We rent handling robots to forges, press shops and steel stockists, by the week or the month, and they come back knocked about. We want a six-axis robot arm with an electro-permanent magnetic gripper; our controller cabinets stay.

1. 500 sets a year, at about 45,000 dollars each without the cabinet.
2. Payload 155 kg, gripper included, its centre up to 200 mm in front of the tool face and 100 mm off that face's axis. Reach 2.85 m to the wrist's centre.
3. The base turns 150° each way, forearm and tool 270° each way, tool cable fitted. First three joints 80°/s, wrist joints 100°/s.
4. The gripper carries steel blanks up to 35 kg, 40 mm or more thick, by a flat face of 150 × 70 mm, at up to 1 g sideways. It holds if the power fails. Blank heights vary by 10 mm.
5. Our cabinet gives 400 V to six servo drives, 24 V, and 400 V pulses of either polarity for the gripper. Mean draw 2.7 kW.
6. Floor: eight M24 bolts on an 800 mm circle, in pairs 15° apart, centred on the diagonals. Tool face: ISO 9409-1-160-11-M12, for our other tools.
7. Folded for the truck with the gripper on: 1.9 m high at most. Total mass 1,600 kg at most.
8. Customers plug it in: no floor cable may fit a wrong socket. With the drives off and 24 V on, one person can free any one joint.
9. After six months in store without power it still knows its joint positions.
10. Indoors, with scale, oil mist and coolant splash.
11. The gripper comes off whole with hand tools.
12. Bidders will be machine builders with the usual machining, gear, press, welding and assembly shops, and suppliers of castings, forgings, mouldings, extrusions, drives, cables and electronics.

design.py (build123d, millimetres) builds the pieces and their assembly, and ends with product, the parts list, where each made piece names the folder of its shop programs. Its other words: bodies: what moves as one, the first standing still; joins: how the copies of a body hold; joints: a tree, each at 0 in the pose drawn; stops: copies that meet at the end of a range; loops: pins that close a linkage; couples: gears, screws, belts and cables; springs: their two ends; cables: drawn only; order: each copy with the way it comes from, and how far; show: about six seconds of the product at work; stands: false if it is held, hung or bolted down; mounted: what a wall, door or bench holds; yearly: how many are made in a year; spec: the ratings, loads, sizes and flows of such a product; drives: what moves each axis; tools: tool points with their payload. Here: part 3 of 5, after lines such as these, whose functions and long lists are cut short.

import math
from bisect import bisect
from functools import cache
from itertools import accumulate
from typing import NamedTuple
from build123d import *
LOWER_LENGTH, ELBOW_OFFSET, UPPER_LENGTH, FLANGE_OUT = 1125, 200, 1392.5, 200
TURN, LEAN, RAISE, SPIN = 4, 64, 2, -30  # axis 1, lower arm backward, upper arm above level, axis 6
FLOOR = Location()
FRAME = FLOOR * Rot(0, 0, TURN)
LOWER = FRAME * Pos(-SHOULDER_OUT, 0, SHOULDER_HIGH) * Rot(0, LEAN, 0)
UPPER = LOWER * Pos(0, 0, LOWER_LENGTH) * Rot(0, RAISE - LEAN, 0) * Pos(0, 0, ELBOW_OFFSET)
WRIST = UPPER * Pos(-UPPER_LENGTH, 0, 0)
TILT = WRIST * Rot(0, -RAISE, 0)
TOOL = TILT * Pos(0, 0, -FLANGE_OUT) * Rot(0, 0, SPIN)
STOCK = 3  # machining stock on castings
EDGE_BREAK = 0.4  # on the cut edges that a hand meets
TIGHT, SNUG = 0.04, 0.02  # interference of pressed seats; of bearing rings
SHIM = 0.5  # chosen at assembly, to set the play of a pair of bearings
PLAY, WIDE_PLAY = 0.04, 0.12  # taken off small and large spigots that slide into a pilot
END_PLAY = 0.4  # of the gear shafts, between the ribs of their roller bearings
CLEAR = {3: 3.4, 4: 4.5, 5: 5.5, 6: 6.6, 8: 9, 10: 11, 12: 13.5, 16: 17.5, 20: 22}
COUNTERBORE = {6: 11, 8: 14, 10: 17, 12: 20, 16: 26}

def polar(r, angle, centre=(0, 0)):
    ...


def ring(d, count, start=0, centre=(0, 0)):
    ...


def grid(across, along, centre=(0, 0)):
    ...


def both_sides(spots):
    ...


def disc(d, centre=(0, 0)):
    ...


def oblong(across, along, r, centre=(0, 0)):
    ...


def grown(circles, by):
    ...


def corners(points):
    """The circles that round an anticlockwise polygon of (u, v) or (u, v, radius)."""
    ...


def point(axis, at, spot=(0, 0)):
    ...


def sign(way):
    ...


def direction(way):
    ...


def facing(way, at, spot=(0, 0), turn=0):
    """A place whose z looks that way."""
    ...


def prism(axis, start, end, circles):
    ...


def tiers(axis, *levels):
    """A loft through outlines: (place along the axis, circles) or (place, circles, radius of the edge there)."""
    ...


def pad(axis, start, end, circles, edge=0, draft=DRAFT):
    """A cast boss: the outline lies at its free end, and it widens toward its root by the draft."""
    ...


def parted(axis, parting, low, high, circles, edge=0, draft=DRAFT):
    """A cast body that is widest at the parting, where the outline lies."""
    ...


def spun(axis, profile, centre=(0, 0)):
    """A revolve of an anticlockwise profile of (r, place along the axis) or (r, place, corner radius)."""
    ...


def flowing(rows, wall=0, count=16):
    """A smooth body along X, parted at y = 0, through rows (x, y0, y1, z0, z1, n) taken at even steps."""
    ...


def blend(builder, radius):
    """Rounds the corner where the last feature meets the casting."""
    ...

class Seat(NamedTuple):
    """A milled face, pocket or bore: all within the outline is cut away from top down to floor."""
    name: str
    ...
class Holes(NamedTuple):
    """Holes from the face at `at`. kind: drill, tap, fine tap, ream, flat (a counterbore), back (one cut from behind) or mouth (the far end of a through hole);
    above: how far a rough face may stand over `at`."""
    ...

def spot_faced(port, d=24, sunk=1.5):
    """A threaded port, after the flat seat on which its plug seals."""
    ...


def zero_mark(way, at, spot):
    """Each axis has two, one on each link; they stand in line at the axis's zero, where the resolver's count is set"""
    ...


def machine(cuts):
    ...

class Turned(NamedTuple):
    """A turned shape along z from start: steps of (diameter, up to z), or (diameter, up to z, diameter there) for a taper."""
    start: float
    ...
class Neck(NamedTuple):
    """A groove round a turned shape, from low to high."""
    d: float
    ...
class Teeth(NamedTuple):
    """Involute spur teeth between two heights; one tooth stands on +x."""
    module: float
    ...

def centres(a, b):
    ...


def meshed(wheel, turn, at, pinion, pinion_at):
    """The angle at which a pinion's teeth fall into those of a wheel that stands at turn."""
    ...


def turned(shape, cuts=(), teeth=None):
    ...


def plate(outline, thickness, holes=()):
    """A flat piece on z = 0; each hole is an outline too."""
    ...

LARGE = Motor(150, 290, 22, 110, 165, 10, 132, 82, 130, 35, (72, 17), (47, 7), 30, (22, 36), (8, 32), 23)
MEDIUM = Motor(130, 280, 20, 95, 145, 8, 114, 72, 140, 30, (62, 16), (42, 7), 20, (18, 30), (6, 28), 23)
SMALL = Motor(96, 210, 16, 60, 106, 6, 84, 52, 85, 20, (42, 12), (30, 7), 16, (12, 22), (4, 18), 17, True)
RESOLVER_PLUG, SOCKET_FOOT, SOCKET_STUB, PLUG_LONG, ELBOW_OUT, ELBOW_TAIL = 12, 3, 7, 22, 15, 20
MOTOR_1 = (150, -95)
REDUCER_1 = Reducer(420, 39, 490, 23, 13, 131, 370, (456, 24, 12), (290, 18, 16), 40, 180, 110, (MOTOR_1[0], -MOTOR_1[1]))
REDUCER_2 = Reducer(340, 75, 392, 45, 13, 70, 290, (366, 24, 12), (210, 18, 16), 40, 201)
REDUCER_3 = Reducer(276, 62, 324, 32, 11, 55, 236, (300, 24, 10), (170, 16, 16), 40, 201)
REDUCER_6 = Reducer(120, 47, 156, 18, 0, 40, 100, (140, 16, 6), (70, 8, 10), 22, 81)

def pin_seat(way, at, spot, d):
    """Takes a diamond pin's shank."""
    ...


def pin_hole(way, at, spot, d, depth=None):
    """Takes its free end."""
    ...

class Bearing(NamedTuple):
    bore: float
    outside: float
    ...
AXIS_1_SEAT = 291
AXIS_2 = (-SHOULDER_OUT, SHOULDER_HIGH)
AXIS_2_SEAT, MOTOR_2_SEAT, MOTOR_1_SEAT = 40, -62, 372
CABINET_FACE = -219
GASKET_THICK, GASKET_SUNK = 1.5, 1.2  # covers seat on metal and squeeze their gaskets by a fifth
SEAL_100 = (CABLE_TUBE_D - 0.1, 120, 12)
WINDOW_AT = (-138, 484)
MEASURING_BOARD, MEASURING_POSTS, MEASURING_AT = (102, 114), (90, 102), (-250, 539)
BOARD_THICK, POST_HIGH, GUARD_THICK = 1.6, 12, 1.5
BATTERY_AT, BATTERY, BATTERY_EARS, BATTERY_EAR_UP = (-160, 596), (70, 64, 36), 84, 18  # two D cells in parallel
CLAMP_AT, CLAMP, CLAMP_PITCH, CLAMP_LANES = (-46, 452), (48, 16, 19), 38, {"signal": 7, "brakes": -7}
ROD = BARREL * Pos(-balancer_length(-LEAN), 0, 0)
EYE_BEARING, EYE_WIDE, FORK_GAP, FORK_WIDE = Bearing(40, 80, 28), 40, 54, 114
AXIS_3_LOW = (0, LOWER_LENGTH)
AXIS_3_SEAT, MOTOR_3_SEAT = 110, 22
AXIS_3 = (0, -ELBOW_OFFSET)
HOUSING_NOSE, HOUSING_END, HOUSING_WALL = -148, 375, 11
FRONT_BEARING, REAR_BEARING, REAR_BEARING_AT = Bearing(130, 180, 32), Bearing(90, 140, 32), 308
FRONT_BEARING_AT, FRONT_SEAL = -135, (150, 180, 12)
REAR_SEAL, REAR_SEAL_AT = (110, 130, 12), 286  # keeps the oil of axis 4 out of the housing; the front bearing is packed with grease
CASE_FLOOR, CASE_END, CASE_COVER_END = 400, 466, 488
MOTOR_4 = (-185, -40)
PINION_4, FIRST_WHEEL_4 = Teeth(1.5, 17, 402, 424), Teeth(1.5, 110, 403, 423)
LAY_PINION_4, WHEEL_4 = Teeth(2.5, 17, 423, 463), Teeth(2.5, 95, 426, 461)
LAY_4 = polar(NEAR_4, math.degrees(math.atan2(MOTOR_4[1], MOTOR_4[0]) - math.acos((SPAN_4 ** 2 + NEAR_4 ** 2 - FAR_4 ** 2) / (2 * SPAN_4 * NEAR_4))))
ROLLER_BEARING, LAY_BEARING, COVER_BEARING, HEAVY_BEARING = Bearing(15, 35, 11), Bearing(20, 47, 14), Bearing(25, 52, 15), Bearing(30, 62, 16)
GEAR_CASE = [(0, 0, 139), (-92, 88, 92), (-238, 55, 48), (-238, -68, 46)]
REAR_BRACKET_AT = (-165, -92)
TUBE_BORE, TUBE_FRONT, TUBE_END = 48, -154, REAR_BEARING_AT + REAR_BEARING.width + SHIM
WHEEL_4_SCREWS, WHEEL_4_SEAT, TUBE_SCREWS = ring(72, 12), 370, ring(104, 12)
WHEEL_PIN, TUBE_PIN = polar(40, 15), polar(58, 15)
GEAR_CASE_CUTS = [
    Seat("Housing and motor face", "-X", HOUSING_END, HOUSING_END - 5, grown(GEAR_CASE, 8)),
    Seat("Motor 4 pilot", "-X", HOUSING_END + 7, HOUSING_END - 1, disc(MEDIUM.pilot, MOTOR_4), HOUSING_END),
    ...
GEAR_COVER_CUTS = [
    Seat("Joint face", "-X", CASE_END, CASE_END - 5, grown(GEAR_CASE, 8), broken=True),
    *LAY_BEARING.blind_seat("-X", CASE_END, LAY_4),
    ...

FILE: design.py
@cache
def gear_case_outer():
    with BuildPart() as p:
        add(tiers("X", (HOUSING_END - STOCK, grown(GEAR_CASE, -2), 9), (CASE_END + STOCK, GEAR_CASE)))
        add(pad("X", CASE_END + 5, CASE_FLOOR, grown(GEAR_CASE, -15.5), 3, 1), mode=Mode.SUBTRACT)
        add(pad("X", HOUSING_END - 5, HOUSING_END + 6, disc(140), draft=8), mode=Mode.SUBTRACT)
        add([pad("X", CASE_FLOOR + 1, HOUSING_END - 5, disc(d, at), draft=3) for d, at in ((112, (0, 0)), (56, MOTOR_4))], mode=Mode.SUBTRACT)
    return p.part


def make_gear_case():
    with BuildPart() as p:
        add(gear_case_outer())
        machine(GEAR_CASE_CUTS)
    return p.part


@cache
def gear_cover_outer():
    inside = CASE_END - STOCK
    bosses = [disc(142), disc(LAY_BEARING.outside + 20, LAY_4), oblong(62, 40, 10, (REAR_BRACKET_AT[0], REAR_BRACKET_AT[1] - 8))]
    with BuildPart() as hollow:
        add(pad("X", inside - 1, CASE_COVER_END - 11, grown(GEAR_CASE, -17), 4, 3))
        add([pad("X", CASE_COVER_END, inside - 2, boss, draft=3) for boss in bosses], mode=Mode.SUBTRACT)
    with BuildPart() as p:
        add(pad("X", inside, CASE_COVER_END, grown(GEAR_CASE, 0.5), 5))
        add([hollow.part, pad("X", inside - 1, CASE_COVER_END + 1, disc(106), draft=3)], mode=Mode.SUBTRACT)
    return p.part


def make_gear_cover():
    with BuildPart() as p:
        add(gear_cover_outer())
        machine(GEAR_COVER_CUTS)
    return p.part


class Key(NamedTuple):
    wide: float
    high: float
    long: float
    sunk: float

    def outline(self, middle=0):
        return [(0, middle + side * (self.long - self.wide) / 2, self.wide / 2) for side in (-1, 1)]


class Hub(NamedTuple):
    """A wheel that is shrunk onto its shaft. The fit alone holds the peak torque; the key clocks the wheel and backs the fit."""
    teeth: Teeth
    bore: float
    tight: float
    key: Key

    @property
    def seat(self):
        return self.bore + self.tight

    @property
    def middle(self):
        return (self.teeth.low + self.teeth.high) / 2

    @property
    def keyway_top(self):
        return self.bore / 2 + self.key.high - self.key.sunk + 0.3

    def keyway(self):
        return Seat("Keyway", "+X", self.bore / 2 - self.key.sunk, self.bore / 2 + 1, self.key.outline(self.middle))

    def blank(self):
        return Turned(self.teeth.low, [(self.teeth.tip, self.teeth.high)], [(self.bore, self.teeth.high)])


KEY, SMALL_KEY = Key(8, 7, 18, 4), Key(5, 5, 12, 3)


def make_key(key):
    return plate(key.outline(), key.high)


def keyed_wheel(hub):
    teeth = hub.teeth
    with BuildPart() as p:
        revolve(hub.blank().under(teeth).face(), Axis.Z)
        with Locations((0, 0, teeth.low)):
            Box(hub.keyway_top, hub.key.wide, teeth.high - teeth.low, align=(Align.MIN, Align.CENTER, Align.MIN), mode=Mode.SUBTRACT)
        add(teeth.rim())
    return p.part


def gear_shaft(floor, ceiling, lower, upper, hub, pinion):
    """A pinion, and the seat of the wheel that lies against it, between two journals with their shoulders."""
    shoulder, top = lambda bearing: min(round(1.2 * bearing.bore + 1), hub.bore - 2), ceiling - END_PLAY
    steps = sorted([(hub.seat, hub.teeth.high), (pinion.tip, pinion.high)], key=lambda step: step[1])
    return Turned(floor - lower.width + 1, [(lower.journal, floor), (shoulder(lower), min(hub.teeth.low, pinion.low)), *steps, (shoulder(upper), top), (upper.journal, top + upper.width - 1)])


def motor_pinion(m, seat, teeth, neck):
    """The shank is pinned in the shaft of a motor whose flange lies at seat."""
    return Turned(seat + m.nose - m.socket[1] + 2, [(m.shank, seat + m.nose), (neck, teeth.low), (teeth.tip, teeth.high)])


FIRST_HUB_4 = Hub(FIRST_WHEEL_4, 34, 0.06, KEY)
PINION_4_SHAPE = motor_pinion(MEDIUM, HOUSING_END, PINION_4, 21)
PINION_4_CUTS = [MEDIUM.pin_hole(MEDIUM.shank, HOUSING_END + MEDIUM.pin_out)]
LAY_SHAFT_4 = gear_shaft(CASE_FLOOR, CASE_END, LAY_BEARING, LAY_BEARING, FIRST_HUB_4, LAY_PINION_4)
WHEEL_4_SHAPE = Turned(TUBE_END - 5, [(56 - PLAY, TUBE_END), (104, WHEEL_4.low), (WHEEL_4.tip, WHEEL_4.high), (SEAL_100[0], CASE_COVER_END - 2)],
                       [(TUBE_BORE, WHEEL_4_SEAT), (90, CASE_COVER_END - 2)], 0.8)
WHEEL_4_CUTS = [Holes("Screw holes", "-Z", TUBE_END, WHEEL_4_SCREWS, 10.5, WHEEL_4_SEAT - TUBE_END + 1), pin_hole("-Z", TUBE_END, WHEEL_PIN, 6)]
TUBE_SHAFT = Turned(TUBE_FRONT, [(FRONT_SEAL[0], FRONT_BEARING_AT), (FRONT_BEARING.journal, -100), (REAR_SEAL[0] + 3, REAR_SEAL_AT - 8), (REAR_SEAL[0], REAR_BEARING_AT - 6), (REAR_BEARING.journal, TUBE_END)],
                    [(TUBE_BORE, TUBE_END - 6), (56, TUBE_END)], 0.8)
TUBE_SHAFT_CUTS = [Holes("Arm tube threads", "-Z", TUBE_FRONT, TUBE_SCREWS, 12, 24, "tap"), Holes("Wheel threads", "+Z", TUBE_END, WHEEL_4_SCREWS, 10, 24, "tap"),
                   pin_seat("-Z", TUBE_FRONT, TUBE_PIN, 10), pin_seat("+Z", TUBE_END, WHEEL_PIN, 6)]


def make_axis_4_pinion():
    return turned(PINION_4_SHAPE, PINION_4_CUTS, PINION_4)


def make_axis_4_first_wheel():
    return keyed_wheel(FIRST_HUB_4)


def make_axis_4_lay_shaft():
    return turned(LAY_SHAFT_4, [FIRST_HUB_4.keyway()], LAY_PINION_4)


def make_axis_4_wheel():
    return turned(WHEEL_4_SHAPE, WHEEL_4_CUTS, WHEEL_4)


def make_tube_shaft():  # apart from the arm tube, to suit a lathe of 500 between centres
    return turned(TUBE_SHAFT, TUBE_SHAFT_CUTS)


# ---------------------------------------------------------------- arm tube
ARM_TUBE_FRONT, ARM_TUBE_REAR, ARM_TUBE_R, JOINT_R, JOINT_THICK = -640, -150, 90, 116, 18
JOINT_PILOT, JOINT_SCREWS, ARM_TUBE_WEB = 150, ring(206, 12, 15), TUBE_FRONT - 22
TUBE_WINDOW = [(-385, -8, 36), (-310, -8, 36), (-272, 0, 34), (-310, 8, 36), (-385, 8, 36)]
WINDOW_FACE, WINDOW_LIP = -102, 8
JOINT_PIN, TUBE_PORT_D = (103, 0), 60
SCREW_SEAT_SUNK = 2  # every screw head bears on a seat that is cut into the cast face from behind, through its own hole
JOINT_BACK, WEB_FACE = ARM_TUBE_FRONT + JOINT_THICK + SCREW_SEAT_SUNK, ARM_TUBE_WEB - SCREW_SEAT_SUNK

ARM_TUBE_CUTS = [
    Seat("Wrist face", "-X", ARM_TUBE_FRONT, ARM_TUBE_FRONT - 5, disc(250), broken=True),
    Seat("Wrist pilot", "-X", ARM_TUBE_FRONT + 7, ARM_TUBE_FRONT - 1, disc(JOINT_PILOT), ARM_TUBE_FRONT),
    Seat("Rear face", "+X", ARM_TUBE_REAR, ARM_TUBE_REAR + 5, disc(250)),
    Seat("Shaft pilot", "+X", TUBE_FRONT, ARM_TUBE_REAR + 1, disc(FRONT_SEAL[0] + WIDE_PLAY), ARM_TUBE_REAR),
    Holes("Wrist screw holes", "-X", ARM_TUBE_FRONT, JOINT_SCREWS, CLEAR[12], JOINT_BACK - ARM_TUBE_FRONT + 1),
    Holes("Shaft screw holes", "+X", TUBE_FRONT, TUBE_SCREWS, CLEAR[12], TUBE_FRONT - WEB_FACE + 2),
    Holes("Wrist screw seats", "+X", JOINT_BACK, JOINT_SCREWS, COUNTERBORE[12], SCREW_SEAT_SUNK, "back", 1),
    Holes("Shaft screw seats", "-X", WEB_FACE, TUBE_SCREWS, COUNTERBORE[12], SCREW_SEAT_SUNK, "back", 1),
    pin_hole("-X", ARM_TUBE_FRONT, JOINT_PIN, 10, JOINT_BACK - ARM_TUBE_FRONT + 1),
    pin_hole("+X", TUBE_FRONT, TUBE_PIN, 10),
    zero_mark("+Z", 114, (ARM_TUBE_REAR - 8, 0)),
]


@cache
def arm_tube_outer():
    front, rear = ARM_TUBE_FRONT - STOCK, ARM_TUBE_REAR + STOCK
    with BuildPart() as p:
        add(spun("X", [(0, front), (JOINT_R, front), (JOINT_R, JOINT_BACK, 2), (ARM_TUBE_R, JOINT_BACK, 3), (ARM_TUBE_R + 2, -330, 400), (100, -240, 200), (114, -185, 30), (114, rear), (0, rear)]))
        add(pad("Y", -45, WINDOW_FACE, grown(TUBE_WINDOW, 7), 3, 8))
        blend(p, 4)
        add(pad("Y", -60, -96, disc(44, (-525, 0)), 3, 8))
        blend(p, 4)
        add([pad("Y", -104, -117, oblong(14, 52, 5, (-176, 0)), 1, 8), pad("Y", 0, -60, oblong(20, 22, 6, (-166, -104)), 3)])  # calibration scale and lug
    return p.part


@cache
def arm_tube_room():
    inner, mouth = ARM_TUBE_R - 9, JOINT_PILOT / 2 - STOCK  # the bore is straight, so the wall grows toward the gate at the rear
    with BuildPart() as p:
        add(spun("X", [(0, -650), (mouth, -650), (mouth, -615, 8), (inner, -595, 8), (inner, -260), (86, -228), (98, WEB_FACE, 14), (TUBE_PORT_D / 2, WEB_FACE),
                       (TUBE_PORT_D / 2, TUBE_FRONT - 6), (39, TUBE_FRONT - 6), (39, -140), (0, -140)]))
        add([prism("Y", -110, -40, TUBE_WINDOW), prism("Y", WINDOW_FACE + WINDOW_LIP, -40, grown(TUBE_WINDOW, 2))])
    return p.part


def make_arm_tube():
    with BuildPart() as p:
        add(arm_tube_outer())
        add(arm_tube_room(), mode=Mode.SUBTRACT)
        machine(ARM_TUBE_CUTS)
    return p.part


def make_hand_hole_plug():  # its bead snaps behind the window's lip
    with BuildPart() as p:
        add(tiers("Y", (WINDOW_FACE + WINDOW_LIP, grown(TUBE_WINDOW, 0.8)), (WINDOW_FACE + WINDOW_LIP + 5, grown(TUBE_WINDOW, -0.8))))
        add(prism("Y", WINDOW_FACE, WINDOW_FACE + WINDOW_LIP, TUBE_WINDOW))
        add(pad("Y", WINDOW_FACE, WINDOW_FACE - 2, grown(TUBE_WINDOW, 2), 1, 0))
        add([pad("Y", WINDOW_FACE, WINDOW_FACE - 4, disc(8, (-410, side * 12)), 1.5, 0) for side in (-1, 1)])
        add(prism("Y", WINDOW_FACE + 1, 0, grown(TUBE_WINDOW, -3)), mode=Mode.SUBTRACT)
    return p.part


# ---------------------------------------------------------------- wrist; axis 5 has four spur stages in the left cheek. The gears' z is the wrist's -y
WRIST_END = UPPER_LENGTH + ARM_TUBE_FRONT
CHEEK, GEAR_FLOOR, WRIST_LEFT, WRIST_RIGHT, FORK_END = 86, 108, 139, 125, 203
GEAR_CEILING, WRIST_COVER_TOP, MOTOR_5_SEAT, TILT_SIDE = 171, 195, 89, 84  # the cover keeps 6.5 or more behind its bearings' seats
WRIST_OUTLINE = [(0, 0, 108), (170, 0, 107.9), (405, 0, 94), (170, 0, 107.9)]
# 118.6 : 1 in all. At the rated 927 N m the last stage has 1120 MPa on its flanks and 300 at the roots, the one before it 1130 and 290
WHEEL_5, LAST_PINION_5 = Teeth(3, 54, 112, 146, 25), Teeth(3, 19, 111, 148, 25)
SECOND_WHEEL_5, SECOND_PINION_5 = Teeth(2.5, 56, 148, 168), Teeth(2.5, 17, 146, 169)
FIRST_WHEEL_5, FIRST_PINION_5 = Teeth(1.5, 75, 126, 146), Teeth(1.5, 25, 124, 147)
MOTOR_WHEEL_5, PINION_5 = Teeth(1.5, 76, 110, 124), Teeth(1.5, 18, 109, 125)
LAST_5, SECOND_5, FIRST_5, MOTOR_5 = ((x, 0) for x in accumulate(
    centres(*pair) for pair in ((WHEEL_5, LAST_PINION_5), (SECOND_WHEEL_5, SECOND_PINION_5), (FIRST_WHEEL_5, FIRST_PINION_5), (MOTOR_WHEEL_5, PINION_5))))
SECOND_HUB_5 = Hub(SECOND_WHEEL_5, 44, 0.08, KEY)  # holds 1100 N m, for 650 at peak
FIRST_HUB_5, MOTOR_HUB_5 = Hub(FIRST_WHEEL_5, 34, 0.06, KEY), Hub(MOTOR_WHEEL_5, 20, TIGHT, SMALL_KEY)
# Each shaft's place, and its bearings in the housing and in the cover.
WRIST_SHAFTS = [(LAST_5, HEAVY_BEARING, COVER_BEARING), (SECOND_5, LAY_BEARING, LAY_BEARING), (FIRST_5, ROLLER_BEARING, ROLLER_BEARING)]
# Two sealed angular contact bearings, back to back: each outer ring is pressed onto its shoulder, and a shim under the trunnion's flange sets their preload.
TILT_BEARING, TILT_BEARING_AT, TILT_SEAL, TILT_SHIM = Bearing(90, 125, 18), 92, (90, 110, 7), (90.1, 102, SHIM)
TILT_JOURNAL = TILT_BEARING.bore - SNUG  # g5: it slides into the inner ring, so no press force goes through the balls
TILT_SCREWS, TILT_SCREW_SEAT, TILT_PILOT = ring(68, 12), 116, 44
TRUNNION_SCREWS = [polar(34, 150 + 48 * k) for k in range(6)]  # they leave the top free for the way of the plugs
WRIST_SCREWS = both_sides([(448, 71.5), (255, 92.5), (92, 97.5), (-69, 69)])
WRIST_PINS, WRIST_JACKS = [(-22, 95), (161, -97.5)], [(-22, -95), (161, 97.5)]
WRIST_FILLERS, WRIST_BRACKET = [(134, 33), (134, -33)], [(96, 40), (96, -40)]
FORK_VENTS = [(side * 42, 0) for side in (-1, 1)]
WRIST_LUG = Holes("Dress pack thread", "-Y", -112, [(492, -62)], 6, 12, "tap")
NECK_ROWS = [(400, -116, 114, -98, 98, 3.4), (480, -112, 108, -92, 92, 3), (560, -88, 88, -84, 84, 2.2), (620, -83, 83, -83, 83, 2), (700, -84, 84, -84, 84, 2)]
NECK_WEB_FACE, NECK_WEB = 685, 16  # a web across the neck holds the grommet at the front end of the harness's twist in axis 4
WRIST_CUTS = [
    *[cut for way, face in (("-Y", -WRIST_LEFT), ("+Y", WRIST_RIGHT)) for s in [sign(way)] for cut in (
        Seat("Cover face", way, face, face + 5 * s, grown(WRIST_OUTLINE, 22), broken=True),
        Seat("Tilt bearing seat", way, s * TILT_BEARING_AT, s * (GEAR_FLOOR + 1), disc(TILT_BEARING.seat), s * GEAR_FLOOR),
        Seat("Tilt seal seat", way, s * (CHEEK - 1), s * (TILT_BEARING_AT + 1), disc(TILT_SEAL[1])),
        Holes("Cover threads", way, face, WRIST_SCREWS, 8, 18, "tap"))],
    *[cut for at, b, _ in WRIST_SHAFTS for cut in b.blind_seat("-Y", -GEAR_FLOOR, at)],
    Holes("Cover dowel holes", "-Y", -WRIST_LEFT, WRIST_PINS, 6, 11, "ream"),
    Holes("Motor 5 threads", "-Y", -GEAR_FLOOR, SMALL.bolts(MOTOR_5), 6, 25, "tap"),
    Seat("Motor 5 pilot", "-Y", 5 - MOTOR_5_SEAT, -GEAR_FLOOR - 1, disc(SMALL.pilot, MOTOR_5)),
    Seat("Motor 5 seat", "+Y", -MOTOR_5_SEAT, 5 - MOTOR_5_SEAT, oblong(102, 102, 14, MOTOR_5)),
    Seat("Spigot end", "+X", WRIST_END + 5, WRIST_END + 10, disc(260)),
    Seat("Arm tube face", "+X", WRIST_END, WRIST_END + 6, disc(270), spigot=JOINT_PILOT - WIDE_PLAY, broken=True),
    Holes("Arm tube threads", "+X", WRIST_END, JOINT_SCREWS, 12, 21, "tap"),
    pin_seat("+X", WRIST_END, JOINT_PIN, 10),
    zero_mark("-X", -122, (CHEEK + 8, 0)),
    Holes("Drain holes", "-X", FORK_END, FORK_VENTS, 9, 16),
    WRIST_LUG,
]


@cache
def wrist_outer():
    widest = [(0, 0, 124), (170, 0, 121), (405, 0, 101), (170, 0, 121)]
    end = WRIST_END + 5 + STOCK
    with BuildPart() as p:
        add(tiers("Y", (-WRIST_LEFT - STOCK, WRIST_OUTLINE), (0, widest), (WRIST_RIGHT + STOCK, grown(widest, -2.5))))
        add(flowing(NECK_ROWS, count=12))
        add(spun("X", [(0, 660), (76, 660), (92, 690, 20), (JOINT_R, 712, 16), (JOINT_R, end), (0, end)]))
        blend(p, 10)
        add(pad("Y", -50, WRIST_LUG.at, disc(20, WRIST_LUG.spots[0]), 3, 4))
    return p.part


def fork_gap():
    with BuildPart() as p:
        add(prism("Z", -140, 140, oblong(360, 2 * CHEEK, 8, (FORK_END - 180, 0))))
        add([prism("Y", 10 - CHEEK, CHEEK - 10, corners([(FORK_END - 4, s * 62), (FORK_END + 34, s * 140), (FORK_END - 4, s * 140)][::s])) for s in (-1, 1)])
        add([prism("X", 100, FORK_END - 12, corners([(s * y, s * z) for y, z in ((CHEEK - 3, 97), (CHEEK + 17, 124), (-CHEEK - 17, 124), (3 - CHEEK, 97))])) for s in (-1, 1)])  # room for the disc
        add([pad("Y", CHEEK + 2, CHEEK - 1.5, [(*polar(98, a), 5), (*polar(116, a), 5)], draft=20) for a in (152, 180, 208)], mode=Mode.SUBTRACT)  # calibration marks
    return p.part


@cache
def wrist_room():
    bath, front, rear = grown(WRIST_OUTLINE, -20.5), NECK_WEB_FACE - NECK_WEB, NECK_WEB_FACE
    web = [(TUBE_PORT_D / 2, front), (66, front, 6), (76, front - 10), (76, rear + 10), (66, rear, 6), (TUBE_PORT_D / 2, rear)]
    with BuildPart() as p:
        add(pad("Y", 140, 3 - MOTOR_5_SEAT, [(255, -62, 20), (405, 0, 73), (255, 62, 20)], 6, 0))
        add(flowing([(440, -72, 72, -66, 66, 2.4), (560, -72, 72, -70, 70, 2.1), (670, -70, 70, -70, 70, 2), (770, -62, 62, -62, 62, 2)], count=6))
        add(spun("X", web), mode=Mode.SUBTRACT)
        add(tiers("X", (FORK_END + 13, oblong(168, 124, 20)), (242, oblong(168, 190, 24)), (290, oblong(168, 176, 24))))
        add([pad("Y", s * 146, s * GEAR_FLOOR, bath, 2, 0) for s in (-1, 1)])
        add(prism("Y", -140, 140, disc(TILT_SEAL[1] - 2 * STOCK)))
        add(prism("Y", -120, 0, disc(SMALL.pilot - 2 * STOCK, MOTOR_5)))
    return p.part


def make_wrist_housing():
    with BuildPart() as p:
        add(wrist_outer())
        add(fork_gap(), mode=Mode.SUBTRACT)
        add(wrist_room(), mode=Mode.SUBTRACT)
        machine(WRIST_CUTS)
    return p.part


WRIST_COVER_SEAT = 9  # metal under the screw heads
WRIST_COVER_CUTS = [
    Seat("Joint face", "+Y", -WRIST_LEFT, 5 - WRIST_LEFT, grown(WRIST_OUTLINE, 16), broken=True),
    *[cut for at, _, b in WRIST_SHAFTS for cut in b.blind_seat("+Y", -GEAR_CEILING, at)],
    Holes("Screw holes", "+Y", -WRIST_LEFT, WRIST_SCREWS, CLEAR[8], 30),
    Holes("Dowel holes", "+Y", -WRIST_LEFT, WRIST_PINS, 6, 30, "ream"),
    Holes("Jacking threads", "+Y", -WRIST_LEFT, WRIST_JACKS, 8, 32, "tap"),
    Holes("Counterbores", "-Y", -WRIST_LEFT - 36, WRIST_SCREWS, COUNTERBORE[8], 36 - WRIST_COVER_SEAT, "flat"),
    Holes("Oil filler and drain", "-Y", -WRIST_COVER_TOP, WRIST_FILLERS, 10, WRIST_COVER_TOP - GEAR_CEILING + 4, "fine tap"),
    Holes("Plug seats", "-Y", -WRIST_COVER_TOP, WRIST_FILLERS, 18, 9, "flat", broken=EDGE_BREAK),
    Holes("Dress pack threads", "-Y", -WRIST_COVER_TOP, WRIST_BRACKET, 6, 10, "tap", broken=EDGE_BREAK),
]
CABLE_COVER_TOP = 160
CABLE_COVER_CUTS = [
    Seat("Joint face", "-Y", WRIST_RIGHT, WRIST_RIGHT - 5, grown(WRIST_OUTLINE, 16)),
    Holes("Screw holes", "-Y", WRIST_RIGHT, WRIST_SCREWS, CLEAR[8], 30),
    Holes("Counterbores", "+Y", WRIST_RIGHT + 32, WRIST_SCREWS, COUNTERBORE[8], 32 - WRIST_COVER_SEAT, "flat"),
    Holes("Drain holes", "+Y", CABLE_COVER_TOP, [(20, 0), (200, 0), (390, 0)], 6, 10, broken=EDGE_BREAK),
]


def screw_pockets(mouth, seat):
    """The mouths of the counterbores are cast, so they have no cut edge."""
    return [pad("Y", mouth, seat + math.copysign(4, seat), disc(COUNTERBORE[8] + 0.6, spot)) for spot in WRIST_SCREWS]


@cache
def wrist_cover_outer():
    crown = [(-8, 0, 66), (170, 0, 65), (392, 0, 54), (170, 0, 65)]
    with BuildPart() as p:
        add(tiers("Y", (STOCK - WRIST_LEFT, WRIST_OUTLINE), (-WRIST_LEFT - 13, grown(WRIST_OUTLINE, -1), 8), (-WRIST_COVER_TOP, crown, 6)))
        add(prism("Z", -130, 130, corners([(155, -WRIST_COVER_TOP), (150, -WRIST_COVER_TOP - 10), (520, -WRIST_COVER_TOP - 10), (520, 14 - WRIST_COVER_TOP)])), mode=Mode.SUBTRACT)
        add(tiers("Y", (5 - WRIST_LEFT, grown(WRIST_OUTLINE, -19.5)), (-WRIST_LEFT - 12, grown(WRIST_OUTLINE, -20.5)),
                  (-GEAR_CEILING, [(0, 0, 72), (170, 0, 74), (385, 0, 56), (170, 0, 74)], 3)), mode=Mode.SUBTRACT)
        add(screw_pockets(-WRIST_COVER_TOP, -WRIST_LEFT - WRIST_COVER_SEAT), mode=Mode.SUBTRACT)
    return p.part


def make_wrist_cover():
    with BuildPart() as p:
        add(wrist_cover_outer())
        machine(WRIST_COVER_CUTS)
    return p.part


@cache
def cable_cover_outer():
    with BuildPart() as p:
        add(tiers("Y", (WRIST_RIGHT - STOCK, WRIST_OUTLINE), (WRIST_RIGHT + 13, grown(WRIST_OUTLINE, -1), 8), (CABLE_COVER_TOP, grown(WRIST_OUTLINE, -28), 10)))
        add(tiers("Y", (WRIST_RIGHT - 5, grown(WRIST_OUTLINE, -19.5)), (WRIST_RIGHT + 16, grown(WRIST_OUTLINE, -20.5), 4), (CABLE_COVER_TOP - 8, grown(WRIST_OUTLINE, -32), 4)), mode=Mode.SUBTRACT)
        add(screw_pockets(CABLE_COVER_TOP, WRIST_RIGHT + WRIST_COVER_SEAT), mode=Mode.SUBTRACT)
    return p.part


def make_cable_cover():
    with BuildPart() as p:
        add(cable_cover_outer())
        machine(CABLE_COVER_CUTS)
    return p.part


TILT_PILOT_STEP, TILT_SHOULDER = (TILT_PILOT - PLAY, TILT_SIDE), TILT_BEARING_AT + TILT_BEARING.width
WHEEL_5_SHAPE = Turned(TILT_SIDE - 4, [TILT_PILOT_STEP, (TILT_JOURNAL, TILT_SHOULDER), (102, WHEEL_5.low), (WHEEL_5.tip, WHEEL_5.high)], [(0, TILT_SCREW_SEAT), (88, WHEEL_5.high)], 0.8)
TRUNNION = Turned(TILT_SIDE - 4, [TILT_PILOT_STEP, (TILT_JOURNAL, TILT_SHOULDER + SHIM), (102, TILT_SCREW_SEAT)], [(34, TILT_SCREW_SEAT)], 0.8)
WHEEL_5_CUTS = [Holes("Screw holes", "-Z", TILT_SIDE, TILT_SCREWS, CLEAR[10], TILT_SCREW_SEAT - TILT_SIDE + 1), pin_hole("-Z", TILT_SIDE, WHEEL_PIN, 6)]
TRUNNION_CUTS = [Holes("Screw holes", "-Z", TILT_SIDE, [(u, -v) for u, v in TRUNNION_SCREWS], CLEAR[10], TILT_SCREW_SEAT - TILT_SIDE + 1)]
LAST_SHAFT_5, SECOND_SHAFT_5, FIRST_SHAFT_5 = (gear_shaft(GEAR_FLOOR, GEAR_CEILING, lower, upper, hub, pinion) for (_, lower, upper), hub, pinion in zip(
    WRIST_SHAFTS, (SECOND_HUB_5, FIRST_HUB_5, MOTOR_HUB_5), (LAST_PINION_5, SECOND_PINION_5, FIRST_PINION_5)))
PINION_5_SHAPE = motor_pinion(SMALL, MOTOR_5_SEAT, PINION_5, 20)
PINION_5_CUTS = [SMALL.pin_hole(SMALL.shank, MOTOR_5_SEAT + SMALL.pin_out)]


def make_axis_5_wheel():
    return turned(WHEEL_5_SHAPE, WHEEL_5_CUTS, WHEEL_5)


def make_trunnion():
    return turned(TRUNNION, TRUNNION_CUTS)


def make_axis_5_last_shaft():
    return turned(LAST_SHAFT_5, [SECOND_HUB_5.keyway()], LAST_PINION_5)


def make_axis_5_second_wheel():
    return keyed_wheel(SECOND_HUB_5)


def make_axis_5_second_shaft():
    return turned(SECOND_SHAFT_5, [FIRST_HUB_5.keyway()], SECOND_PINION_5)


def make_axis_5_first_wheel():
    return keyed_wheel(FIRST_HUB_5)


def make_axis_5_first_shaft():
    return turned(FIRST_SHAFT_5, [MOTOR_HUB_5.keyway()], FIRST_PINION_5)


def make_axis_5_motor_wheel():
    return keyed_wheel(MOTOR_HUB_5)


def make_axis_5_pinion():
    return turned(PINION_5_SHAPE, PINION_5_CUTS, PINION_5)


# ---------------------------------------------------------------- tilt housing and turning disc: z is axis 6
AXIS_6_SEAT, MOTOR_6_SEAT, TILT_TOP, TILT_R = -125, -58, 52, 79
OUTLET_OUT, OUTLET_UP, OUTLET_DOWN = 28, 13, 52
OUTLET = Holes("Outlet thread", "+X", 63, [(-58, -106)], 10, 13, "tap", 1)  # off the middle, where the fork's root leaves the cable room at 130 degrees
PLUG_WAY = oblong(36, 42, 6, (0, 54))  # 36 x 27 beside the fitted motor, for plugs of 21 and the cables that are in already
OIL_PORT_6 = (0, -68)
AXIS_6_FILLERS = [Holes("Oil filler and drain", way, sign(way) * (TILT_R - 1.5), [OIL_PORT_6], 10, 11, "fine tap", 1) for way in ("-X", "+X")]
TILT_CUTS = [
    Seat("Reducer 6 face", "-Z", AXIS_6_SEAT, AXIS_6_SEAT - 5, disc(180), broken=True),
    Seat("Reducer 6 pilot", "-Z", AXIS_6_SEAT + REDUCER_6.back + 1, AXIS_6_SEAT - 1, disc(REDUCER_6.body), AXIS_6_SEAT),
    Seat("Motor 6 pilot", "-Z", MOTOR_6_SEAT + 4, MOTOR_6_SEAT - 20, disc(SMALL.pilot)),
    Holes("Reducer 6 threads", "-Z", AXIS_6_SEAT, REDUCER_6.case_ring(), 6, 14, "tap"),
    Seat("Motor 6 seat", "+Z", MOTOR_6_SEAT, MOTOR_6_SEAT + 5, oblong(99, 99, 11)),
    Holes("Motor 6 threads", "+Z", MOTOR_6_SEAT, SMALL.bolts(), 6, 11, "tap"),
    *[cut for way, spots in (("-Y", TILT_SCREWS), ("+Y", TRUNNION_SCREWS)) for s in [sign(way)] for cut in (
        Seat("Side face", way, s * TILT_SIDE, s * (TILT_SIDE + 5), disc(130)),
        Seat("Side pilot", way, s * (TILT_SIDE - 5), s * (TILT_SIDE + 1), disc(TILT_PILOT), s * TILT_SIDE),
        Holes("Side threads", way, s * TILT_SIDE, spots, 10, 21, "tap"))],
    pin_seat("-Y", -TILT_SIDE, WHEEL_PIN, 6),
    *spot_faced(OUTLET, 25),
    *[cut for port in AXIS_6_FILLERS for cut in (*spot_faced(port, 18), Holes("Oil way", port.way, port.at, port.spots, 7, TILT_R - SMALL.pilot / 2 + 3))],
    zero_mark("+Y", TILT_R, (0, AXIS_6_SEAT + 8)),
]


@cache
def tilt_outer():
    with BuildPart() as p:
        add(spun("Z", [(0, AXIS_6_SEAT - STOCK), (TILT_R, AXIS_6_SEAT - STOCK), (TILT_R, -78, 20), (60, -48, 10), (0, -40)]))
        add(parted("Y", 0, -70, 70, oblong(120, TILT_TOP + 75, 14, (0, (TILT_TOP - 75) / 2)), 12))
        add([pad("Y", s * 40, s * (TILT_SIDE + STOCK), disc(94)) for s in (-1, 1)])
        add([pad("X", s * 50, s * TILT_R, disc(24, OIL_PORT_6), draft=5) for s in (-1, 1)])
        add([pad("X", -54, -74, disc(22, (0, 18)), 3, 5), pad("X", -70, -TILT_R - 3, oblong(24, 28, 4, (0, -104)), 1, 5)])  # calibration boss and scale
        add(pad("Y", 0, OUTLET.spots[0][0] - 15, oblong(30, 32, 5, (OUTLET.at - 14, OUTLET.spots[0][1])), 3, 1))
    return p.part


@cache
def tilt_room():
    pilot = REDUCER_6.body / 2 - STOCK
    with BuildPart() as p:
        add(prism("Z", MOTOR_6_SEAT + STOCK, 70, oblong(103, 103, 12)))
        add(spun("Z", [(0, -140), (pilot, -140), (pilot, -75, 2), (SMALL.pilot / 2 - STOCK, -75), (SMALL.pilot / 2 - STOCK, -40), (0, -40)]))
        add(prism("Y", 40, 95, disc(TRUNNION.inside[0][0])))
        add(prism("Z", 0, 70, PLUG_WAY))
    return p.part


def make_tilt_housing():
    with BuildPart() as p:
        add(tilt_outer())
        add(tilt_room(), mode=Mode.SUBTRACT)
        machine(TILT_CUTS)
    return p.part


def make_outlet():  # keyed elbow socket for the tool's cable: the stud points to -z, the harness plugs in from +y, the tool from -y
    with BuildPart() as p:
        revolve(Turned(-10, [(10, 0), (24, OUTLET_OUT + 10)], chamfer=1).face(), Axis.Z)
        add(prism("Y", 0, OUTLET_UP + SOCKET_STUB, disc(SMALL.power_plug, (0, OUTLET_OUT))))
        add(prism("Y", -32, 0, disc(15, (0, OUTLET_OUT))))
        add(prism("Y", -OUTLET_DOWN, -32, disc(21, (0, OUTLET_OUT))))
        add(prism("X", -16, 0, disc(17, (0, OUTLET_OUT))))  # screwed cap
        machine([Holes("Key socket", "-X", -16, [(0, OUTLET_OUT)], 5, 3)])
    return p.part


# Tool flange to ISO 9409-1-160-11-M12: 200 across, 100 H7 recess, a 12 H7 pin hole. Its face is z = 0.
FLANGE_D, FLANGE_RECESS, FLANGE_HOLES = 200, 100, ring(160, 12, 90)
DISC_BACK, DISC_PILOT = FLANGE_OUT + AXIS_6_SEAT - REDUCER_6.out, 6
TURNING_DISC = Turned(0, [(FLANGE_D, 20), (FLANGE_D - 16, DISC_BACK + DISC_PILOT, 126)], [(FLANGE_RECESS, 19), (30, DISC_BACK), (REDUCER_6.hub, DISC_BACK + DISC_PILOT)], 0.8)
DISC_SCREW_SEAT = 19
TURNING_DISC_CUTS = [
    Holes("Tool threads", "-Z", 0, FLANGE_HOLES[1:], 12, 16, "tap"),
    Holes("Pin hole", "-Z", 0, FLANGE_HOLES[:1], 12, 14, "ream"),
    Holes("Screw holes", "-Z", DISC_SCREW_SEAT, REDUCER_6.hub_ring(), CLEAR[10], DISC_BACK - DISC_SCREW_SEAT + 1),
    pin_hole("-Z", DISC_SCREW_SEAT, REDUCER_6.pin_spot(), REDUCER_6.pin, DISC_BACK - DISC_SCREW_SEAT + 1),
    zero_mark("+Y", FLANGE_D / 2, (0, 12)),
]


def make_turning_disc():
    return turned(TURNING_DISC, TURNING_DISC_CUTS)


# ---------------------------------------------------------------- gripper
GUIDE_PITCH, GUIDE_D, FLOAT = 140, 16, 15
GUIDES = [(side * GUIDE_PITCH / 2, 0) for side in (-1, 1)]
SPACER_HIGH, SPACER_FLANGE, SPACER_SPIGOT, CARRIER_THICK = 51, 12, 6, 15  # the spacer gives the rod ends room to rise under the tool flange
# Pressed in, it leaves the rod 0.27 of play, for 0.2 of lean and pitch at worst, which also lets the shoes settle on the work
BUSH_BORE, BUSH_D, BUSH_TIGHT, BUSH_FLANGE, BUSH_TAIL, BUSH_TAIL_D = 16.3, 30, 0.05, 3, 12, 20
SPRING_WIRE, SPRING_OUTSIDE, SPRING_COILS, SPRING_FITTED, SPRING_FREE = 2, 24.4, 8, 62, 92
LOWER_WASHER, UPPER_WASHER = (17, 30, 3), (BUSH_TAIL_D + 0.2, 28, 2)
BOSS_FLATS, BOSS_HIGH = 24, 15  # the hexagons at the rods' feet are one with the magnet's housing
CARRIER_UNDER = -SPACER_HIGH - CARRIER_THICK
MAGNET_TOP = CARRIER_UNDER - UPPER_WASHER[2] - SPRING_FITTED - LOWER_WASHER[2] - BOSS_HIGH
ROD_TOP = -17
GRIPPER = TOOL * Pos(0, 0, MAGNET_TOP)
# The gripper is built on the bench and comes off whole: the spacer's screws stand clear of the magnet, and the carrier's go in from above.
CARRIER_SCREWS, CARRIER_SCREW_SEAT, CARRIER_PINS = grid(66, 30), -11, [(0, side * 28) for side in (-1, 1)]
SPACER_SCREWS = [FLANGE_HOLES[k] for k in (1, 5, 6, 7, 11)]
SPACER = Turned(-SPACER_HIGH, [(90, -SPACER_FLANGE), (190, 0), (FLANGE_RECESS - WIDE_PLAY, SPACER_SPIGOT)], [(40, SPACER_SPIGOT)], 0.8)
SPACER_CUTS = [
    Holes("Screw holes", "-Z", -SPACER_FLANGE, SPACER_SCREWS, CLEAR[12], SPACER_FLANGE + 1),
    Holes("Pin hole", "-Z", -SPACER_FLANGE, FLANGE_HOLES[:1], 12, SPACER_FLANGE + 1, "ream"),
    Holes("Rod stops", "-Z", -SPACER_FLANGE, GUIDES, 30, SPACER_FLANGE + ROD_TOP + FLOAT, "flat"),
    Holes("Carrier dowel holes", "-Z", -SPACER_HIGH, CARRIER_PINS, 6, 11, "ream"),
    Holes("Carrier screw holes", "+Z", SPACER_SPIGOT, CARRIER_SCREWS, CLEAR[8], SPACER_SPIGOT + SPACER_HIGH + 1),
    Holes("Counterbores", "+Z", SPACER_SPIGOT, CARRIER_SCREWS, COUNTERBORE[8], SPACER_SPIGOT - CARRIER_SCREW_SEAT, "flat"),
]


def make_spacer():
    return turned(SPACER, SPACER_CUTS)


GUIDE_BUSH = Turned(-BUSH_TAIL, [(BUSH_TAIL_D - 0.1, 0), (BUSH_D + BUSH_TIGHT, CARRIER_THICK), (BUSH_D + 4, CARRIER_THICK + BUSH_FLANGE)], [(BUSH_BORE, CARRIER_THICK + BUSH_FLANGE)], 0.4)
CARRIER = corners([(u, v, 3) for u, v in ((102, 14), (78, 36), (-78, 36), (-102, 14), (-102, -14), (-78, -36), (78, -36), (102, -14))])
CLIP_THREAD = Holes("Clip thread", "+Y", 36, [(48, CARRIER_THICK / 2)], 5, 12, "tap")
CLIP_BAND, CLIP_UP = 2, 19
CARRIER_CUTS = [
    Holes("Spacer threads", "+Z", CARRIER_THICK, CARRIER_SCREWS, 8, CARRIER_THICK + 3, "tap"),
    Holes("Dowel holes", "+Z", CARRIER_THICK, CARRIER_PINS, 6, 9.5, "ream"),
    *[Seat("Bush seat", "+Z", -0.5, CARRIER_THICK + 1, disc(BUSH_D, spot), CARRIER_THICK) for spot in GUIDES],
    CLIP_THREAD,
]


def make_carrier_plate():
    with BuildPart() as p:
        add(prism("Z", 0, CARRIER_THICK, CARRIER))
        machine(CARRIER_CUTS)
    return p.part


def make_guide_bush():
    return turned(GUIDE_BUSH)


# A rod's shank stands in a bored pilot, which sets it square and takes the bending; the thread under its shoulder, with thread lock, is only pulled
GUIDE_PILOT, GUIDE_SCREW, GUIDE_IN = 26, 10, 16
GUIDE_SHOULDER = BOSS_HIGH - GUIDE_PILOT
GUIDE_ROD = Turned(GUIDE_SHOULDER - GUIDE_IN, [(GUIDE_SCREW, GUIDE_SHOULDER), (GUIDE_D - PLAY, BOSS_HIGH), (GUIDE_D - PLAY, BOSS_HIGH + 1, GUIDE_D), (GUIDE_D, ROD_TOP - MAGNET_TOP)], chamfer=0.8)
GUIDE_RELIEF = Neck(7.7, GUIDE_SHOULDER - 3, GUIDE_SHOULDER)
GUIDE_THREADS = [(GUIDE_SCREW, GUIDE_ROD.start, GUIDE_RELIEF.low), (GUIDE_D, ROD_TOP - MAGNET_TOP, BUSH_FLANGE - SPACER_HIGH - MAGNET_TOP - 3)]  # from each end


def make_guide_rod():
    return turned(GUIDE_ROD, [GUIDE_RELIEF])


# The magnet: each pole has a reversible Alnico block in a coil above it, and fixed neodymium blocks against its sides.
MAGNET_LONG, MAGNET_DEEP, MAGNET_HIGH, YOKE = 240, 96, 120, 40
POLE, POLE_GAP, SHOE_HIGH = 60, 12, 18
ALNICO, ALNICO_HIGH = 52, 30
FIXED_WIDE, FIXED_HIGH, FIXED_THICK = 40, 16, 8
POLES = [(side * (POLE + POLE_GAP) / 2, 0) for side in (-1, 1)]
POLE_HIGH = MAGNET_HIGH - YOKE - ALNICO_HIGH
GLUE = 0.1
POCKET = oblong(2 * POLE + POLE_GAP + 2 * FIXED_THICK + 2 * GLUE, POLE + 2 * FIXED_THICK + 2 * GLUE, 12)
RATING_PLATE, RATING_THICK, RATING_HIGH = oblong(124, 52, 3), 1, -64
RATING_RIVETS = grid(115, 43)
JUNCTION_OUT, JUNCTION_DEEP, JUNCTION_HIGH, JUNCTION_AT, JUNCTION_FLOOR = 52, 70, 68, -64, 5
JUNCTION_SCREWS, LEAD_HOLE = [(side * 20, 0) for side in (-1, 1)], (0, 10)
MAGNET_BOSSES = [corners([(*corner, 1) for corner in ring(BOSS_FLATS / math.cos(math.radians(30)), 6, 120, spot)]) for spot in GUIDES]
MAGNET_HOUSING_CUTS = [
    Seat("Pocket", "-Z", -YOKE, -MAGNET_HIGH - 1, POCKET),
    *[Seat("Guide rod pilot", "+Z", GUIDE_SHOULDER, BOSS_HIGH + 1, disc(GUIDE_D, spot), BOSS_HIGH) for spot in GUIDES],
    Holes("Guide rod threads", "+Z", GUIDE_SHOULDER, GUIDES, GUIDE_SCREW, GUIDE_IN + 2.5, "tap"),
    Holes("Pole screw holes", "+Z", 0, POLES, CLEAR[8], YOKE + 1),
    Holes("Counterbores", "+Z", 0, POLES, COUNTERBORE[8], 9, "flat"),
    Holes("Lead hole", "+X", MAGNET_LONG / 2, [(0, JUNCTION_AT + LEAD_HOLE[1])], 10, 50),
    Holes("Box threads", "+X", MAGNET_LONG / 2, [(y, JUNCTION_AT + z) for y, z in JUNCTION_SCREWS], 5, 10, "tap"),
    Holes("Rivet holes", "-Y", -MAGNET_DEEP / 2, [(x, RATING_HIGH + z) for x, z in RATING_RIVETS], 2.5, 6),
]


def make_magnet_housing():
    with BuildPart() as p:
        Box(MAGNET_LONG, MAGNET_DEEP, MAGNET_HIGH, align=(Align.CENTER, Align.CENTER, Align.MAX))
        add([prism("Z", 0, BOSS_HIGH, boss) for boss in MAGNET_BOSSES])
        machine(MAGNET_HOUSING_CUTS)
    return p.part


SHOE_SCREWS = [(0, side * 17) for side in (-1, 1)]
POLE_CUTS = [Holes("Pole screw thread", "+Z", POLE_HIGH, [(0, 0)], 8, 17, "tap"), Holes("Shoe threads", "-Z", 0, SHOE_SCREWS, 8, 15, "tap")]
SHOE_CUTS = [Holes("Screw holes", "-Z", 0, SHOE_SCREWS, CLEAR[8], SHOE_HIGH + 1), Holes("Counterbores", "-Z", 0, SHOE_SCREWS, COUNTERBORE[8], 10, "flat")]


def make_pole_core():
    with BuildPart() as p:
        Box(POLE, POLE, POLE_HIGH, align=(Align.CENTER, Align.CENTER, Align.MIN))
        machine(POLE_CUTS)
    return p.part


def make_pole_shoe():
    with BuildPart() as p:
        Box(POLE, POLE, SHOE_HIGH, align=(Align.CENTER, Align.CENTER, Align.MIN))
        machine(SHOE_CUTS)
    return p.part


def make_alnico():
    return plate(oblong(ALNICO, ALNICO, 2), ALNICO_HIGH, [disc(CLEAR[8])])


BOBBIN_WALL, BOBBIN_OUTSIDE, BOBBIN_HIGH = 1.5, 70, ALNICO_HIGH - 0.4
BOBBIN_BORE, BOBBIN_FLANGE = ([(*spot, r) for spot in ring((side - 2 * r) * math.sqrt(2), 4)] for side, r in ((ALNICO + 0.4, 2), (BOBBIN_OUTSIDE, 10.8)))  # corners on x and y
BOBBIN_TUBE = grown(BOBBIN_BORE, BOBBIN_WALL + 0.1)
BOBBIN_ROOT = 0.8  # radius between tube and flange
BOBBIN_MOUTH = BOBBIN_ROOT + BOBBIN_WALL


def round_mouths(builder, radius):
    """Rounds both ends of a bore along z."""
    fillet([edge for face in builder.faces().filter_by(Plane.XY) for wire in face.inner_wires() for edge in wire.edges()], radius)


def make_bobbin():
    half = [(0, BOBBIN_FLANGE), (BOBBIN_WALL - 0.3, BOBBIN_FLANGE), (BOBBIN_WALL, BOBBIN_TUBE, BOBBIN_ROOT)]
    with BuildPart() as p:
        add(tiers("Z", *half, *((BOBBIN_HIGH - z, *level) for z, *level in reversed(half))))
        add(pad("Z", 0, BOBBIN_HIGH, BOBBIN_BORE, draft=0.6), mode=Mode.SUBTRACT)
        round_mouths(p, BOBBIN_MOUTH)
    return p.part


def make_coil():  # 480 turns of 0.5 mm wire
    with BuildPart() as p:
        add(plate(grown(BOBBIN_TUBE, 6.4), BOBBIN_HIGH - 2 * BOBBIN_WALL, [BOBBIN_TUBE]))
        round_mouths(p, BOBBIN_ROOT)
    return p.part


FIXED_LOW = -MAGNET_HIGH + 8
FIXED_OFF = (POLE + FIXED_THICK) / 2
FIXED_MAGNETS = [Pos(x, side * FIXED_OFF, FIXED_LOW) for x, _ in POLES for side in (-1, 1)] + [Pos(x + math.copysign(FIXED_OFF, x), 0, FIXED_LOW) * Rot(0, 0, 90) for x, _ in POLES]
MIDDLE_MAGNET = Pos(0, 0, FIXED_LOW) * Rot(0, 0, 90)


def make_fixed_magnet(thick):
    with BuildPart() as p:
        Box(FIXED_WIDE, thick, FIXED_HIGH, align=(Align.CENTER, Align.CENTER, Align.MIN))
    return p.part


def make_potting():  # drawn a glue line clear of the steel that it wets; the resin also fills the room round the coils and their leads
    blocks = [place * make_fixed_magnet(FIXED_THICK + 1) for place in FIXED_MAGNETS] + [MIDDLE_MAGNET * make_fixed_magnet(POLE_GAP + 1)]
    with BuildPart() as p:
        add(prism("Z", 0.5 - MAGNET_HIGH, POLE_HIGH - MAGNET_HIGH, grown(POCKET, -GLUE)))
        with Locations([(x, y, -MAGNET_HIGH) for x, y in POLES]):
            Box(POLE + 2 * GLUE, POLE + 2 * GLUE, 3 * POLE_HIGH, mode=Mode.SUBTRACT)
        add(blocks, mode=Mode.SUBTRACT)
    return p.part


RATING_HOLES = [disc(2.8, spot) for spot in RATING_RIVETS]


def make_rating_plate():
    return plate(RATING_PLATE, RATING_THICK, RATING_HOLES)

def make_drive_rivet():
    with BuildPart() as p:
        add(spun("Z", [(0, -5), (1.29, -5), (1.29, 0), (2.8, 0), (2.8, 1.8, 1.7), (0, 1.8)]))
    return p.part


# The junction box stands on z = 0, on the magnet's end; its y points up.
LID_THICK, GASKET_SEAT, GLAND_AT = 2, JUNCTION_OUT - GASKET_SUNK, 18
JUNCTION_ROOM, LID = oblong(JUNCTION_DEEP - 12, JUNCTION_HIGH - 12, 11), oblong(JUNCTION_DEEP, JUNCTION_HIGH, 1)
LID_SCREWS, TERMINAL_AT, EARTH_AT = grid(JUNCTION_DEEP - 10, JUNCTION_HIGH - 10), (0, -17), (16, 17)
LID_HOLES, GASKET = [disc(CLEAR[3], spot) for spot in LID_SCREWS], grown(JUNCTION_ROOM, 3.2)
GLAND_THREAD = 16
JUNCTION_CUTS = [
    Seat("Room", "+Z", JUNCTION_FLOOR, JUNCTION_OUT + 1, JUNCTION_ROOM),
    Seat("Gasket seat", "+Z", GASKET_SEAT, JUNCTION_OUT + 1, grown(GASKET, 0.3)),
    Holes("Screw holes", "+Z", JUNCTION_FLOOR, JUNCTION_SCREWS, CLEAR[5], JUNCTION_FLOOR + 1),
    Holes("Lead hole", "+Z", JUNCTION_FLOOR, [LEAD_HOLE], 10, JUNCTION_FLOOR + 1),
    Holes("Terminal and earth threads", "+Z", JUNCTION_FLOOR, [TERMINAL_AT, EARTH_AT], 3, JUNCTION_FLOOR + 1.5, "tap"),
    Holes("Lid threads", "+Z", JUNCTION_OUT, LID_SCREWS, 3, 9, "tap"),
    Holes("Gland thread", "+Y", JUNCTION_HIGH / 2, [(0, GLAND_AT)], GLAND_THREAD, 10, "fine tap"),
]


def make_junction_box():
    with BuildPart() as p:
        Box(JUNCTION_DEEP, JUNCTION_HIGH, JUNCTION_OUT, align=(Align.CENTER, Align.CENTER, Align.MIN))
        machine(JUNCTION_CUTS)
    return p.part


def make_junction_lid():
    return plate(LID, LID_THICK, LID_HOLES)


def make_lid_gasket():
    return plate(GASKET, GASKET_THICK, [JUNCTION_ROOM])


def make_gland():  # M16 x 1.5
    with BuildPart() as p:
        with BuildSketch():
            RegularPolygon(9.5, 6, major_radius=False)
        extrude(amount=3.5)
        revolve(Turned(-8, [(GLAND_THREAD, 0), (15.2, 5.5), (21.2, 19), (21.2, 25, 15.2)]).face(), Axis.Z)
        Cylinder(5, 60, mode=Mode.SUBTRACT)
    return p.part


def make_lead_bush():
    return turned(Turned(0, [(10.4, JUNCTION_FLOOR), (12, JUNCTION_FLOOR + 1)], [(8, JUNCTION_FLOOR + 1)], 0.3))


TERMINAL_HIGH = 14


def make_terminal_strip():
    with BuildPart() as p:
        Box(34, 16, TERMINAL_HIGH, align=(Align.CENTER, Align.CENTER, Align.MIN))
        machine([Holes("Clamp screws", "+Z", TERMINAL_HIGH, grid(18, 8), 4, 4), Holes("Screw hole", "+Z", TERMINAL_HIGH, [(0, 0)], CLEAR[3], TERMINAL_HIGH),
                 Holes("Counterbore", "+Z", TERMINAL_HIGH, [(0, 0)], 6.5, TERMINAL_HIGH - 3.5)])
    return p.part


# ---------------------------------------------------------------- where the pieces stand
def places(frame, way, at, spots):
    return [frame * facing(way, at, spot) for spot in spots]


def at_holes(frame, holes, out=0):
    return places(frame, holes.way, holes.at + sign(holes.way) * out, holes.spots)


def pinned(frame, way, at, spots):
    """The places of a round pin and a diamond pin."""
    (u0, v0), (u1, v1) = spots
    return [frame * facing(way, at, spot, math.degrees(math.atan2(v1 - v0, u1 - u0))) for spot in spots]


def clocking(frame, cuts):
    """The places of the diamond pins whose seats are among these cuts, each beside a pilot on the frame's axis."""
    return [frame * Plane(point(h.way, h.at - sign(h.way) * h.depth, h.spots[0]), x_dir=point(h.way, 0, h.spots[0]), z_dir=direction(h.way)).location
            for h in cuts if h.name == "Clocking pin seat"]


def world(frame, x, y, z):
    return (frame * Pos(x, y, z)).position


def along(frame, way):
    vector = direction(way) if isinstance(way, str) else Vector(way).normalized()
    return world(frame, *vector) - frame.position


MOTORS = {1: FRAME * facing("+Z", MOTOR_1_SEAT, MOTOR_1, 180), 2: FRAME * facing("-Y", MOTOR_2_SEAT, AXIS_2), 3: UPPER * facing("-Y", MOTOR_3_SEAT, AXIS_3, 180),
          4: UPPER * facing("-X", HOUSING_END, MOTOR_4, 90), 5: WRIST * facing("+Y", -MOTOR_5_SEAT, MOTOR_5), 6: TILT * facing("+Z", MOTOR_6_SEAT, turn=90)}
MOTOR_SIZES = {1: LARGE, 2: LARGE, 3: LARGE, 4: MEDIUM, 5: SMALL, 6: SMALL}
REDUCERS = {1: REDUCER_1, 2: REDUCER_2, 3: REDUCER_3, 6: REDUCER_6}
CASES = {1: FRAME * facing("-Z", AXIS_1_SEAT), 2: FRAME * facing("+Y", AXIS_2_SEAT, AXIS_2), 3: UPPER * facing("+Y", AXIS_3_SEAT, AXIS_3), 6: TILT * facing("-Z", AXIS_6_SEAT)}
CARRIERS = {1: FLOOR * facing("-Z", AXIS_1_SEAT), 2: LOWER * facing("+Y", AXIS_2_SEAT), 3: LOWER * facing("+Y", AXIS_3_SEAT, AXIS_3_LOW), 6: TOOL * facing("-Z", FLANGE_OUT + AXIS_6_SEAT)}

LAY_4_TURN = meshed(WHEEL_4, 0, (0, 0), LAY_PINION_4, LAY_4)
GEARS_4 = {"wheel": UPPER * facing("+X", 0), "lay": UPPER * facing("+X", 0, LAY_4, LAY_4_TURN),
           "pinion": UPPER * facing("+X", 0, MOTOR_4, meshed(FIRST_WHEEL_4, LAY_4_TURN, LAY_4, PINION_4, MOTOR_4))}
LAST_5_TURN = meshed(WHEEL_5, RAISE, (0, 0), LAST_PINION_5, LAST_5)
SECOND_5_TURN = meshed(SECOND_WHEEL_5, LAST_5_TURN, LAST_5, SECOND_PINION_5, SECOND_5)
FIRST_5_TURN = meshed(FIRST_WHEEL_5, SECOND_5_TURN, SECOND_5, FIRST_PINION_5, FIRST_5)
GEARS_5 = {"wheel": TILT * facing("-Y", 0), "last": WRIST * facing("-Y", 0, LAST_5, LAST_5_TURN), "second": WRIST * facing("-Y", 0, SECOND_5, SECOND_5_TURN),
           "first": WRIST * facing("-Y", 0, FIRST_5, FIRST_5_TURN), "pinion": WRIST * facing("-Y", 0, MOTOR_5, meshed(MOTOR_WHEEL_5, FIRST_5_TURN, FIRST_5, PINION_5, MOTOR_5))}
ROTORS = {**MOTORS, 4: GEARS_4["pinion"] * facing("-Z", HOUSING_END), 5: GEARS_5["pinion"] * facing("-Z", MOTOR_5_SEAT)}
CROSS_PINS = {n: ROTORS[n] * facing("+X", 0, (0, -size.pin_out)) for n, size in MOTOR_SIZES.items()}
KEYS = [shaft * facing("+X", hub.keyway().floor, (0, hub.middle))
        for shaft, hub in ((GEARS_4["lay"], FIRST_HUB_4), (GEARS_5["last"], SECOND_HUB_5), (GEARS_5["second"], FIRST_HUB_5), (GEARS_5["first"], MOTOR_HUB_5))]
# Size, the places in a housing, and those in a cover, where the inner ring has the end play.
BEARINGS = {
    "Rod eye bearing": (EYE_BEARING, [ROD * facing("+Y", -EYE_BEARING.width / 2)], []),
    "Front tube bearing": (FRONT_BEARING, [GEARS_4["wheel"] * Pos(0, 0, FRONT_BEARING_AT)], []),
    "Rear tube bearing": (REAR_BEARING, [GEARS_4["wheel"] * Pos(0, 0, REAR_BEARING_AT)], []),
    "Lay bearing": (LAY_BEARING, [GEARS_4["lay"] * Pos(0, 0, CASE_FLOOR - LAY_BEARING.width), GEARS_5["second"] * Pos(0, 0, GEAR_FLOOR - LAY_BEARING.width)],
                    [GEARS_4["lay"] * Pos(0, 0, CASE_END), GEARS_5["second"] * Pos(0, 0, GEAR_CEILING)]),
    "Roller bearing": (ROLLER_BEARING, [GEARS_5["first"] * Pos(0, 0, GEAR_FLOOR - ROLLER_BEARING.width)], [GEARS_5["first"] * Pos(0, 0, GEAR_CEILING)]),
    "Heavy bearing": (HEAVY_BEARING, [GEARS_5["last"] * Pos(0, 0, GEAR_FLOOR - HEAVY_BEARING.width)], []),
    "Cover bearing": (COVER_BEARING, [], [GEARS_5["last"] * Pos(0, 0, GEAR_CEILING)]),
    "Tilt bearing": (TILT_BEARING, [WRIST * facing(way, sign(way) * TILT_BEARING_AT) for way in ("-Y", "+Y")], []),
}

GUARD_PLACE = FRAME * facing("+Y", CABINET_FACE, WINDOW_AT)
BRAKE_BOARD_PLACE = FRAME * facing("-Y", CABINET_FACE + GUARD_THICK + POST_HIGH + BOARD_THICK, WINDOW_AT)
MEASURING_BOARD_PLACE = FRAME * facing("+Y", CABINET_FACE + POST_HIGH, MEASURING_AT)
BATTERY_PLACE, CLAMP_PLACE = places(FRAME, "+Y", CABINET_FACE, [BATTERY_AT, CLAMP_AT])
